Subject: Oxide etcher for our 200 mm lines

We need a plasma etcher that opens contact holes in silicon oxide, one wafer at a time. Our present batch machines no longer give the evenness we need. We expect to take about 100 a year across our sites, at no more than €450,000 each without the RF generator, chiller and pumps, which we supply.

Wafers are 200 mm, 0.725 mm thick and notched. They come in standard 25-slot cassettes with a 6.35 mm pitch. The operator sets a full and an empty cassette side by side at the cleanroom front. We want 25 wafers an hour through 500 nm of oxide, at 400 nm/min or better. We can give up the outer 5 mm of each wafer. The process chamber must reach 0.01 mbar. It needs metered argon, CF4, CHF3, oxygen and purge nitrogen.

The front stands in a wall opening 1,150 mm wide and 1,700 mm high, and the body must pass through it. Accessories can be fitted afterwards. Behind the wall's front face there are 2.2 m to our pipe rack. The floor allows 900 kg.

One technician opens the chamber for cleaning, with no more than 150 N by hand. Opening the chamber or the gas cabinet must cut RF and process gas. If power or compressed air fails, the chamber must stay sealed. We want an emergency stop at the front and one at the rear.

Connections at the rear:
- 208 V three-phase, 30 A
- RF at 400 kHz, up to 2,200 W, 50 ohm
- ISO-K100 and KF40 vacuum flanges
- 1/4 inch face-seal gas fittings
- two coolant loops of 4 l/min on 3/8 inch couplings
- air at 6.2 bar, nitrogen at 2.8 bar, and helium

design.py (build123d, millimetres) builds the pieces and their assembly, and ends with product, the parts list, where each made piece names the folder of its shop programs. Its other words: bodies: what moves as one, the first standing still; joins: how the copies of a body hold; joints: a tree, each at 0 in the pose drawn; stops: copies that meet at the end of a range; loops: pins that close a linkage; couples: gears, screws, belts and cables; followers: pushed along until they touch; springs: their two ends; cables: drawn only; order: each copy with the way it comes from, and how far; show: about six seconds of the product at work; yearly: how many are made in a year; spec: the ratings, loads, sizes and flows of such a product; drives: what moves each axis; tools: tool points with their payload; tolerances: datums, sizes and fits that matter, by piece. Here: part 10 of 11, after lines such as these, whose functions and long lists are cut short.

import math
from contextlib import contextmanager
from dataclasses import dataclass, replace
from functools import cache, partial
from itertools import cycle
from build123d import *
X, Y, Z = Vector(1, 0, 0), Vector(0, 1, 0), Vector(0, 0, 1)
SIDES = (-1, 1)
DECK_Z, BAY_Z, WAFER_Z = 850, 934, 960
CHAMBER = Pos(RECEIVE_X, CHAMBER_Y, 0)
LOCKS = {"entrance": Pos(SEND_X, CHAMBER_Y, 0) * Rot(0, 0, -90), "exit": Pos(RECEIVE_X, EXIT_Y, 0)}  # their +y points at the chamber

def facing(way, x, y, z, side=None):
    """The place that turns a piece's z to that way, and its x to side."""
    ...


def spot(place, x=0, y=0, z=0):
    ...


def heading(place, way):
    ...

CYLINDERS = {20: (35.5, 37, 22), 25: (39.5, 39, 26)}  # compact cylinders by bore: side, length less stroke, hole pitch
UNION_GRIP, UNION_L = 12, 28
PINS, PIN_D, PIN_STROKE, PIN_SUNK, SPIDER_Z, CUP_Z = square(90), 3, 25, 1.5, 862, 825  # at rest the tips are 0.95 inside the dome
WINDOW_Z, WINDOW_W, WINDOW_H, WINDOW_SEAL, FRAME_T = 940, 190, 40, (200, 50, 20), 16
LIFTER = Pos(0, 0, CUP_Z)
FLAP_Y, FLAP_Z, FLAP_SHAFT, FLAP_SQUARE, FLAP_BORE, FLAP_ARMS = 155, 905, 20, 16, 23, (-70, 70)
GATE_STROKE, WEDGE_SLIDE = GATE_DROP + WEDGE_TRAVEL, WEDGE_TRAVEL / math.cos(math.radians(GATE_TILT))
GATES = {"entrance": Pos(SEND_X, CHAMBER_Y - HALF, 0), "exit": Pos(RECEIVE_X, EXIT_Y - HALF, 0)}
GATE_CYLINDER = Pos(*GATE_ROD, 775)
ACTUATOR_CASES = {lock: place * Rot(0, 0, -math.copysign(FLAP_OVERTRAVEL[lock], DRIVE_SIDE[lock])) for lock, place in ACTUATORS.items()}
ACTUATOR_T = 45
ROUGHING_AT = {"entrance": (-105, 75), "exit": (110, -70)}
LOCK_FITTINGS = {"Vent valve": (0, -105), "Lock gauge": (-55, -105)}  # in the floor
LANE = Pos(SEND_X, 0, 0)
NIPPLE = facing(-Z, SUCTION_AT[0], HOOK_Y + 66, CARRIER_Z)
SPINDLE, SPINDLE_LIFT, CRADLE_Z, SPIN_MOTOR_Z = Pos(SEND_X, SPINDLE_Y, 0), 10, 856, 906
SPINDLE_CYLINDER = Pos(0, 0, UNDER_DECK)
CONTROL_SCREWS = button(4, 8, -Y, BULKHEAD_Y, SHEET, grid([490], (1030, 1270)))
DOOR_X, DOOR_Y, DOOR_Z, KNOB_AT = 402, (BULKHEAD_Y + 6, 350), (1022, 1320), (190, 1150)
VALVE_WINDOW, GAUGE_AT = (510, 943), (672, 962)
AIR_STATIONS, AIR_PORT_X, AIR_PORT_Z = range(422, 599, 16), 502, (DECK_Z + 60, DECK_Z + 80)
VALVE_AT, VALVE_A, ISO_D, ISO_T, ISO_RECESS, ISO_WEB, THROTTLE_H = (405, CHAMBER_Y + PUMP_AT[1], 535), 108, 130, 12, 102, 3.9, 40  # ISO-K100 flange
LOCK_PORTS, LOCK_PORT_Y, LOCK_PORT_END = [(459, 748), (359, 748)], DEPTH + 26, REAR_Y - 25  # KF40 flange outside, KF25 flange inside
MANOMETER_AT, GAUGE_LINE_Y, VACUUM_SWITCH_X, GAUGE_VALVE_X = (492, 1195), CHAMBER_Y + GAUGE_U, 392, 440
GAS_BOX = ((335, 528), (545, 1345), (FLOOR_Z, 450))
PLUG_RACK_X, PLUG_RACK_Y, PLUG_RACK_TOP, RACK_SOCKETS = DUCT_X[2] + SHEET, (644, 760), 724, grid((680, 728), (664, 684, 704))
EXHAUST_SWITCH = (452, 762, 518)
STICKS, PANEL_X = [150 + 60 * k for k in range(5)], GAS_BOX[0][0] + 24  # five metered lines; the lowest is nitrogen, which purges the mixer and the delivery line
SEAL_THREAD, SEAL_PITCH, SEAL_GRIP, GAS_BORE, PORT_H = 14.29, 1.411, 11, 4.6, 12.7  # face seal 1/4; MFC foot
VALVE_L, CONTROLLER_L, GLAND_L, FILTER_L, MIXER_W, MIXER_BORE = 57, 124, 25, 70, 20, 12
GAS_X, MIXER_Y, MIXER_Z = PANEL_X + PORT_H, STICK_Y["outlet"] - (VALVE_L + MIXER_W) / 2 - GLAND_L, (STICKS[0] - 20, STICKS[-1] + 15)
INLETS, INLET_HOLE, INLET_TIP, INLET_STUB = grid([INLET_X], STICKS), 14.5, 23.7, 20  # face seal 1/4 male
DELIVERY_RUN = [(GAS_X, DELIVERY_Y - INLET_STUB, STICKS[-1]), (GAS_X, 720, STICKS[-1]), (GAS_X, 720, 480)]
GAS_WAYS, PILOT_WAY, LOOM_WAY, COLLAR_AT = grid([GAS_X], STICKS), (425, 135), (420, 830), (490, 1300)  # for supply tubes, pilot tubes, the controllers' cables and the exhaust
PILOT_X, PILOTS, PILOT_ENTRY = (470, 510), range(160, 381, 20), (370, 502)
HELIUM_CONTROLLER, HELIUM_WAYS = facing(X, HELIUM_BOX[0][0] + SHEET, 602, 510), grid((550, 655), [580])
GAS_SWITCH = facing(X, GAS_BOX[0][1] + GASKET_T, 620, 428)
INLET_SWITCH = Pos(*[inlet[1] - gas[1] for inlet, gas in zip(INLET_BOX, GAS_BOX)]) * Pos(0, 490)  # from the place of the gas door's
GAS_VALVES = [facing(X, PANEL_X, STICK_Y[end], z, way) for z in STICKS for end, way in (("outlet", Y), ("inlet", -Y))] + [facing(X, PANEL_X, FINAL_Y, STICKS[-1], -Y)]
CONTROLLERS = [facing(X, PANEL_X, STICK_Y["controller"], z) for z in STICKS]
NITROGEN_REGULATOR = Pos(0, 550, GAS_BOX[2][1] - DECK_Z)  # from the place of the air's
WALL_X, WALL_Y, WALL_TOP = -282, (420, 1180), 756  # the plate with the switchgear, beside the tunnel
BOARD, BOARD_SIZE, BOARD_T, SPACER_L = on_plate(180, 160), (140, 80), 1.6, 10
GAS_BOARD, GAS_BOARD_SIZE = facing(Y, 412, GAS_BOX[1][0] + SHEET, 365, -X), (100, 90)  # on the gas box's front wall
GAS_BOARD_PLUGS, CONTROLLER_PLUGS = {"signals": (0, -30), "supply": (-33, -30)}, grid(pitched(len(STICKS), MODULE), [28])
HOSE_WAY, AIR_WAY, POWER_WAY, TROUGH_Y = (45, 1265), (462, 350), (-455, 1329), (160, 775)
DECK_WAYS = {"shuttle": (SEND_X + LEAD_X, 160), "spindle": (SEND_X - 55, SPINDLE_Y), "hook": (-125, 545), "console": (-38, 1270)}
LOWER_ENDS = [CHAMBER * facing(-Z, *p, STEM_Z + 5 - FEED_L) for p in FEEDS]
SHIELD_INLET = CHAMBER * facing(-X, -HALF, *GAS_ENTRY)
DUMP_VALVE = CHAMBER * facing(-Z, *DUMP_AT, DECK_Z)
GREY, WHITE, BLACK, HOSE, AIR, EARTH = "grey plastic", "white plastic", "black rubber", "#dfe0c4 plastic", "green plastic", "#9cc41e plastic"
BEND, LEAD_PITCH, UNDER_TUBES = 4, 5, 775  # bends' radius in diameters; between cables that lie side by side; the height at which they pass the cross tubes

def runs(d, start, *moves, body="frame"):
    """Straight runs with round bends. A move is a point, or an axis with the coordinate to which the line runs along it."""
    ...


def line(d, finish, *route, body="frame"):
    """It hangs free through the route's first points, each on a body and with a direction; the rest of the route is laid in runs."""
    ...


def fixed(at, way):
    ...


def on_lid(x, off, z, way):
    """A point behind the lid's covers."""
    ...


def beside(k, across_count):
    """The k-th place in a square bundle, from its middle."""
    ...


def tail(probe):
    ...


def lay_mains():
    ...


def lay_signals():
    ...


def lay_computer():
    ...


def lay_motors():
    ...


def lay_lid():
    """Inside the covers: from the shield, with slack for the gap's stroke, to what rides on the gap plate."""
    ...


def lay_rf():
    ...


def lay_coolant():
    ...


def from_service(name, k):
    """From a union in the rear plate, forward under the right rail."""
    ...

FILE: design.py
def lay_gas():
    helium, way_z = [spot(HELIUM_CONTROLLER, side * CONTROLLER_L / 2, 0, PORT_H) for side in SIDES], HELIUM_WAYS[0][1]
    behind_wafer, dump, rack_x = spot(LOWER_ENDS[1], z=UNION_L), spot(DUMP_VALVE, 0, 22, 30), PLUG_RACK_X - 10
    before, after = (spot(NITROGEN_REGULATOR, 497, GAUGE_AT[0] - side * 18, DECK_Z + 30) for side in SIDES)
    vents = [spot(place * facing(-Z, *LOCK_FITTINGS["Vent valve"], DECK_Z), 0, 22, 30) for place in LOCKS.values()]
    cables = [
        line(8, "stainless", ("lid", spot(SHIELD_INLET, z=INLET_TIP + GLAND_L), -X), on_lid(-275, -30, 1255, (0, 0.6, -1)), on_lid(-230, 25, 1200, (1, 1, -1)), on_lid(-140, 100, 1130, -Z),
             Vector(HOSE_WAY[0] + 10, HOSE_WAY[1] - 15, DECK_Z), (Z, 620), (Y, 1160), (X, 312), (Y, DELIVERY_RUN[-1][1]), (X, GAS_X), (Z, DELIVERY_RUN[-1][2])),  # to the showerhead: corrugated 316L, welded on
        line(6, WHITE, *from_service("helium", 0), (Z, way_z), (X, 384), (Y, HELIUM_WAYS[1][0]), (X, 430), (Y, 686), (Z, helium[1].Z), (X, helium[1].X), (Y, helium[1].Y)),
        line(6, WHITE, helium[0], (Y, 518), (X, 430), (Z, way_z), (Y, HELIUM_WAYS[0][0]), (X, 298), (Y, behind_wafer.Y), (X, behind_wafer.X), (Z, behind_wafer.Z)),
        line(6, WHITE, behind_wafer - Z * 30, (X, dump.X + 60), (Y, dump.Y - 40), (X, dump.X), (Z, dump.Z), (Y, dump.Y)),  # from a tee to the dump valve
        line(6, "blue plastic", from_service("nitrogen", 2)[0], (Y, 1335), (Z, 500), (Y, 1258), (Z, before.Z), (X, before.X), (Y, before.Y)),
        line(6, "blue plastic", after + Z * 20, (Y, 1185), (Z, 712), (Y, 1314), (X, -390), (Y, 1260), (Z, UNDER_TUBES), (Y, vents[0].Y + 20), (Z, vents[0].Z), (Y, vents[0].Y), (X, vents[0].X)),
        line(6, "blue plastic", after, (Y, 1175), (X, 521), (Z, 722), (Y, 796), (X, 362), (Y, 480), (Z, 670), (X, vents[1].X + 30), (Y, vents[1].Y - 26), (Z, vents[1].Z), (X, vents[1].X), (Y, vents[1].Y)),
        line(5, GREY, spot(HELIUM_CONTROLLER, z=103), (X, 517), (Z, 600), (X, 440), (Z, RACK_SOCKETS[5][1]), (X, 398), (Y, RACK_SOCKETS[5][0]), (X, rack_x))]
    for k, (place, at) in enumerate(zip(CONTROLLERS, CONTROLLER_PLUGS)):
        plug = spot(GAS_BOARD, *at, SPACER_L + BOARD_T)
        cables.append(line(4, GREY, spot(place, 10 - 5 * k, 0, 128), (X, 520 - 4 * k), (Z, 438), (Y, 660 + 5 * k), (X, plug.X), (Z, plug.Z), (Y, plug.Y)))
    cables.append(line(4, GREY, tail(INLET_SWITCH * GAS_SWITCH), (X, GAS_X + 8), (Z, STICKS[-1] + 7), (Y, 1322), (Z, 424), (X, 470), (Y, tail(GAS_SWITCH).Y), tail(GAS_SWITCH)))  # both doors in series
    from_box = [(spot(GAS_BOARD, *at, SPACER_L + BOARD_T), (Y, 700)) for at in GAS_BOARD_PLUGS.values()] + [(tail(GAS_SWITCH), (X, 455), (Y, 700))]
    to_rack = [(*route, Vector(LOOM_WAY[0] - 2, 760, 400 + 6 * k), (Y, LOOM_WAY[1] + 6 - 6 * k)) for k, route in enumerate(from_box)]
    to_rack += [(Vector(EXHAUST_SWITCH) + (16, 0, -8), (X, 488)), (Vector(VALVE_AT) + (48, -180, 0), (X, 478))]  # exhaust switch; the isolation valve's position switches
    cables += [line(4, GREY, *route, (Z, z), (Y, y), (X, rack_x)) for route, (y, z) in zip(to_rack, RACK_SOCKETS)]
    for k, valve in enumerate(spot(place, z=66) for place in GAS_VALVES):
        (u, v), colour = beside(k, 4), ("#f08030", "#e8d040", "#60b860")[k % 3]
        cables.append(line(4, f"{colour} plastic", Vector(PILOT_X[0] + 2, 500 + v, PILOTS[k]), (X, PILOT_WAY[0] + u), (Z, PILOT_WAY[1] + v), (Y, 640), (Z, 112 + v), (Y, 900),
                           (X, 450 + 5 * (k // 2)), (Y, valve.Y), (Z, valve.Z), (X, valve.X)))
    return cables


def air_tube(station, side, *route, below=True):
    """From a port of the manifold, down through the deck if its user is below."""
    y, z, k = AIR_STATIONS[station], AIR_PORT_Z[side], 2 * station + side
    start = [fixed((AIR_PORT_X, y, z), X), fixed((AIR_PORT_X + 14, y + (-22 if below else 22), z - 12), (0, -1 if below else 1, -0.2))]
    if below:
        u, v = beside(k, 5)
        start += [fixed((AIR_PORT_X + 8, 385, 876 + k), (-0.4, -1, 0)), *runs(4, (AIR_WAY[0] + v, AIR_WAY[1] + u, DECK_Z), (Z, 695 + v), (X, 342 + u), (Y, 440))]
    return line(4, AIR, *start, *route)


def air_below(station, side, *moves):
    """Goes on from beside the tunnel."""
    u, v = beside(2 * station + side, 5)
    return air_tube(station, side, Vector(342 + u, 445, 695 + v), *moves)


def cylinder_tubes(station, place, bore, stroke, y):
    """To both ports, crossing the tunnel at y."""
    side, length, _ = CYLINDERS[bore]
    ports = [spot(place, side / 2, 0, z) for z in (-6, 6 - length - stroke)]
    return [air_below(station, k, (Y, y + 5 * k), (X, port.X + 26 - 6 * k), (Y, port.Y), (Z, port.Z), (X, port.X)) for k, port in enumerate(ports)]


def roughing_port(lock, x, z):
    return spot(LOCKS[lock] * Pos(*ROUGHING_AT[lock]), x, 0, DECK_Z + z)


def lay_air():
    flaps = {lock: [spot(LOCKS[lock] * ACTUATOR_CASES[lock], -50 + 10 * side, 0, ACTUATOR_T) for side in SIDES] for lock in LOCKS}
    pilots, bonnet = {lock: roughing_port(lock, 0, -135) for lock in LOCKS}, Vector(VALVE_AT) - Y * 205
    (hook_x, hook_y), (spindle_x, spindle_y), console = DECK_WAYS["hook"], DECK_WAYS["spindle"], DECK_WAYS["console"]
    return [
        line(6, AIR, *from_service("air", 1), (X, 369), (Y, AIR_WAY[1] - 16), (X, AIR_WAY[0]), (Z, 864), (X, 418), (Y, GAUGE_AT[0]), (X, 488)),  # to the regulator
        line(6, AIR, Vector(494, GAUGE_AT[0] - 18, DECK_Z + 14), (Y, 622)),
        line(6, AIR, Vector(459, 398, DECK_Z + 14), (Y, AIR_WAY[1] + 13), (Z, 665), (X, PILOT_ENTRY[0]), (Y, PILOT_ENTRY[1] - 6), (Z, 422), (X, 478), (Y, GAS_BOX[1][0] - 11), (Z, PILOTS[-1] + 26)),
        *cylinder_tubes(0, GATES["exit"] * GATE_CYLINDER, 25, GATE_STROKE + 2, 462),
        *cylinder_tubes(1, GATES["entrance"] * GATE_CYLINDER, 25, GATE_STROKE + 2, 680),
        *cylinder_tubes(2, SPINDLE * SPINDLE_CYLINDER, 20, SPINDLE_LIFT, 650),
        *cylinder_tubes(3, CHAMBER * LIFTER, 20, PIN_STROKE, 910),
        *[air_below(4, k, (Y, 720), (X, console[0] + 5 * k - 2), (Y, console[1]), (Z, port.Z), (X, port.X), (Y, port.Y)) for k, port in enumerate(flaps["entrance"])],
        air_below(5, 0, (Y, pilots["exit"].Y), (X, pilots["exit"].X), (Z, pilots["exit"].Z)),
        air_below(6, 0, (Y, 710), (X, pilots["entrance"].X), (Y, pilots["entrance"].Y), (Z, pilots["entrance"].Z)),
        air_below(7, 0, (Y, 815), (Z, bonnet.Z), (X, bonnet.X), (Y, bonnet.Y)),
        air_tube(8, 0, *runs(4, (347, 445, 690), (Y, 630), (X, hook_x), (Y, hook_y), (Z, 864), (Y, 500)), fixed((hook_x - 30, 380, 895), -X), ("shuttle", spot(LANE * NIPPLE, 14, 20, 24), (-1, 1, 0)),
                 ("shuttle", spot(LANE * NIPPLE, z=7), Z)),
        air_tube(9, 0, *runs(4, (347, 445, 700), (Y, 640), (X, WALL_X + 20), (Z, 770), (X, spindle_x), (Y, spindle_y + 7), (Z, DECK_Z)), ("spindle lift", spot(SPINDLE, -15, 7, SPIN_MOTOR_Z - 28), X)),
        air_tube(10, 0, fixed((520, 640, 885), Y), fixed((500, 762, 860), Y), fixed((470, 990, 860), Y), fixed((GAUGE_VALVE_X, 1030, 1020), Z), fixed((GAUGE_VALVE_X, GAUGE_LINE_Y, WINDOW_Z + 85), -Z), below=False),  # gauge valve
        *[air_tube(11, k, fixed((512, 634, FLAP_Z + 8 * k), (-1, 1, 0)), fixed((478, 644, FLAP_Z + 8 * k), (-1, 1, 0)), fixed(port, -X), below=False) for k, port in enumerate(flaps["exit"])]]


def door_stay():
    """A wire rope with an eye under the bay door's knob, and one under a screw of the control panel."""
    knob, anchor = Vector(DOOR_X + 1, KNOB_AT[0], KNOB_AT[1] - 6), CONTROL_SCREWS.points[1] + (0, 1, -4)
    return line(1.5, "stainless", ("bay door", knob, -Z), fixed(knob + (25, 0, -38), X), fixed(anchor, Z))


def roughing_hose(lock, port, *route):
    x, z = LOCK_PORTS[port]
    return line(30, "stainless", fixed(roughing_port(lock, 50, -50), heading(LOCKS[lock], X)), *route, fixed((x, LOCK_PORT_END, z), Y))


# 208 V three-phase 30 A: power inlet, main breaker, line filter, main contactor, branch breakers. Breaker 1, ahead of the contactor, feeds the safety relay, which holds the contactor's coil;
#   the front and the rear stop button open it, and so take the power from every drive. Breaker 5: service outlet; 6: the remote units' contactors.
#   The earth bar takes the inlet, both supplies, frame, terminal row and transformer; the console, the AC box and both side panels have a stud and a lead each.
# 120 V 12 A: breaker 2, control transformer with its fuse, conduit, the AC box's terminals and outlets.
# 24 V 25 A: breaker 3, control supply, terminal pairs 8 to 12: card cage 6 A, interlock board 0.6 A, gas board 0.8 A, computer 2.5 A (with its fan and disk drive), screen 1 A.
#   The card cage feeds and reads the sensors, reed switches, buttons, gauges, vent valves, both manifolds, throttle, tap relays, match detector, match fan, service monitor and, by the plug rack, the gas board with its five flow controllers, the helium controller and the isolation valve.
# 48 V 12.5 A: breaker 4, motor supply, terminal pairs 2 to 7; the card cage commands the drivers. Driver 1: indexers; 2: shuttle and spindle; 3: exit arm; 4: entrance arm; 5: gap motor and its brake.
# Guards: the bay door and both side panels hold in the second safety relay. Opened, it takes the torque from all five drivers, dumps the manifold's air, opens the interlock chain and tells the card cage.
# Interlocks: lid, guards, gap cover and shield, match cover, both gas doors, the flow in both coolant loops, exhaust and vacuum lie in series on the interlock board, whose relays release the RF generator and the gas pilots.
# RF, 400 kHz, up to 2200 W and 6.6 A: interface, detector, series coil, tap relays, transformer; one end by a capacitor to the lower electrode, the other by the upper coil and capacitor to the upper one.
# Air: union, regulator, manifold (gates, spindle, pins, flaps, roughing, isolation and gauge valves, suction for hook and spindle) and pilot manifold (eleven gas valves).
# Nitrogen: union, regulator, the vent valves of both locks. Helium: union, pressure controller, the back of the wafer, dump valve, plenum.
# Coolant: two loops from the chiller, one to each electrode; a flow switch lies in the return of each.
# The generator, the chiller and the pumps stand apart: their lines end at the rear plate.
CABLES = [*lay_mains(), *lay_signals(), *lay_computer(), *lay_motors(), *lay_lid(), *lay_rf(), *lay_coolant(), *lay_gas(), *lay_air(), door_stay(),
          roughing_hose("exit", 0, fixed((375, 580, 765), Y), fixed((375, 720, 760), Y), fixed((460, 940, 765), Y)),
          roughing_hose("entrance", 1, fixed((-90, 930, 775), X), fixed((0, 1020, 750), Y), fixed((100, 1110, 740), X), fixed((190, 1195, 745), Y), fixed((290, 1280, 752), X))]
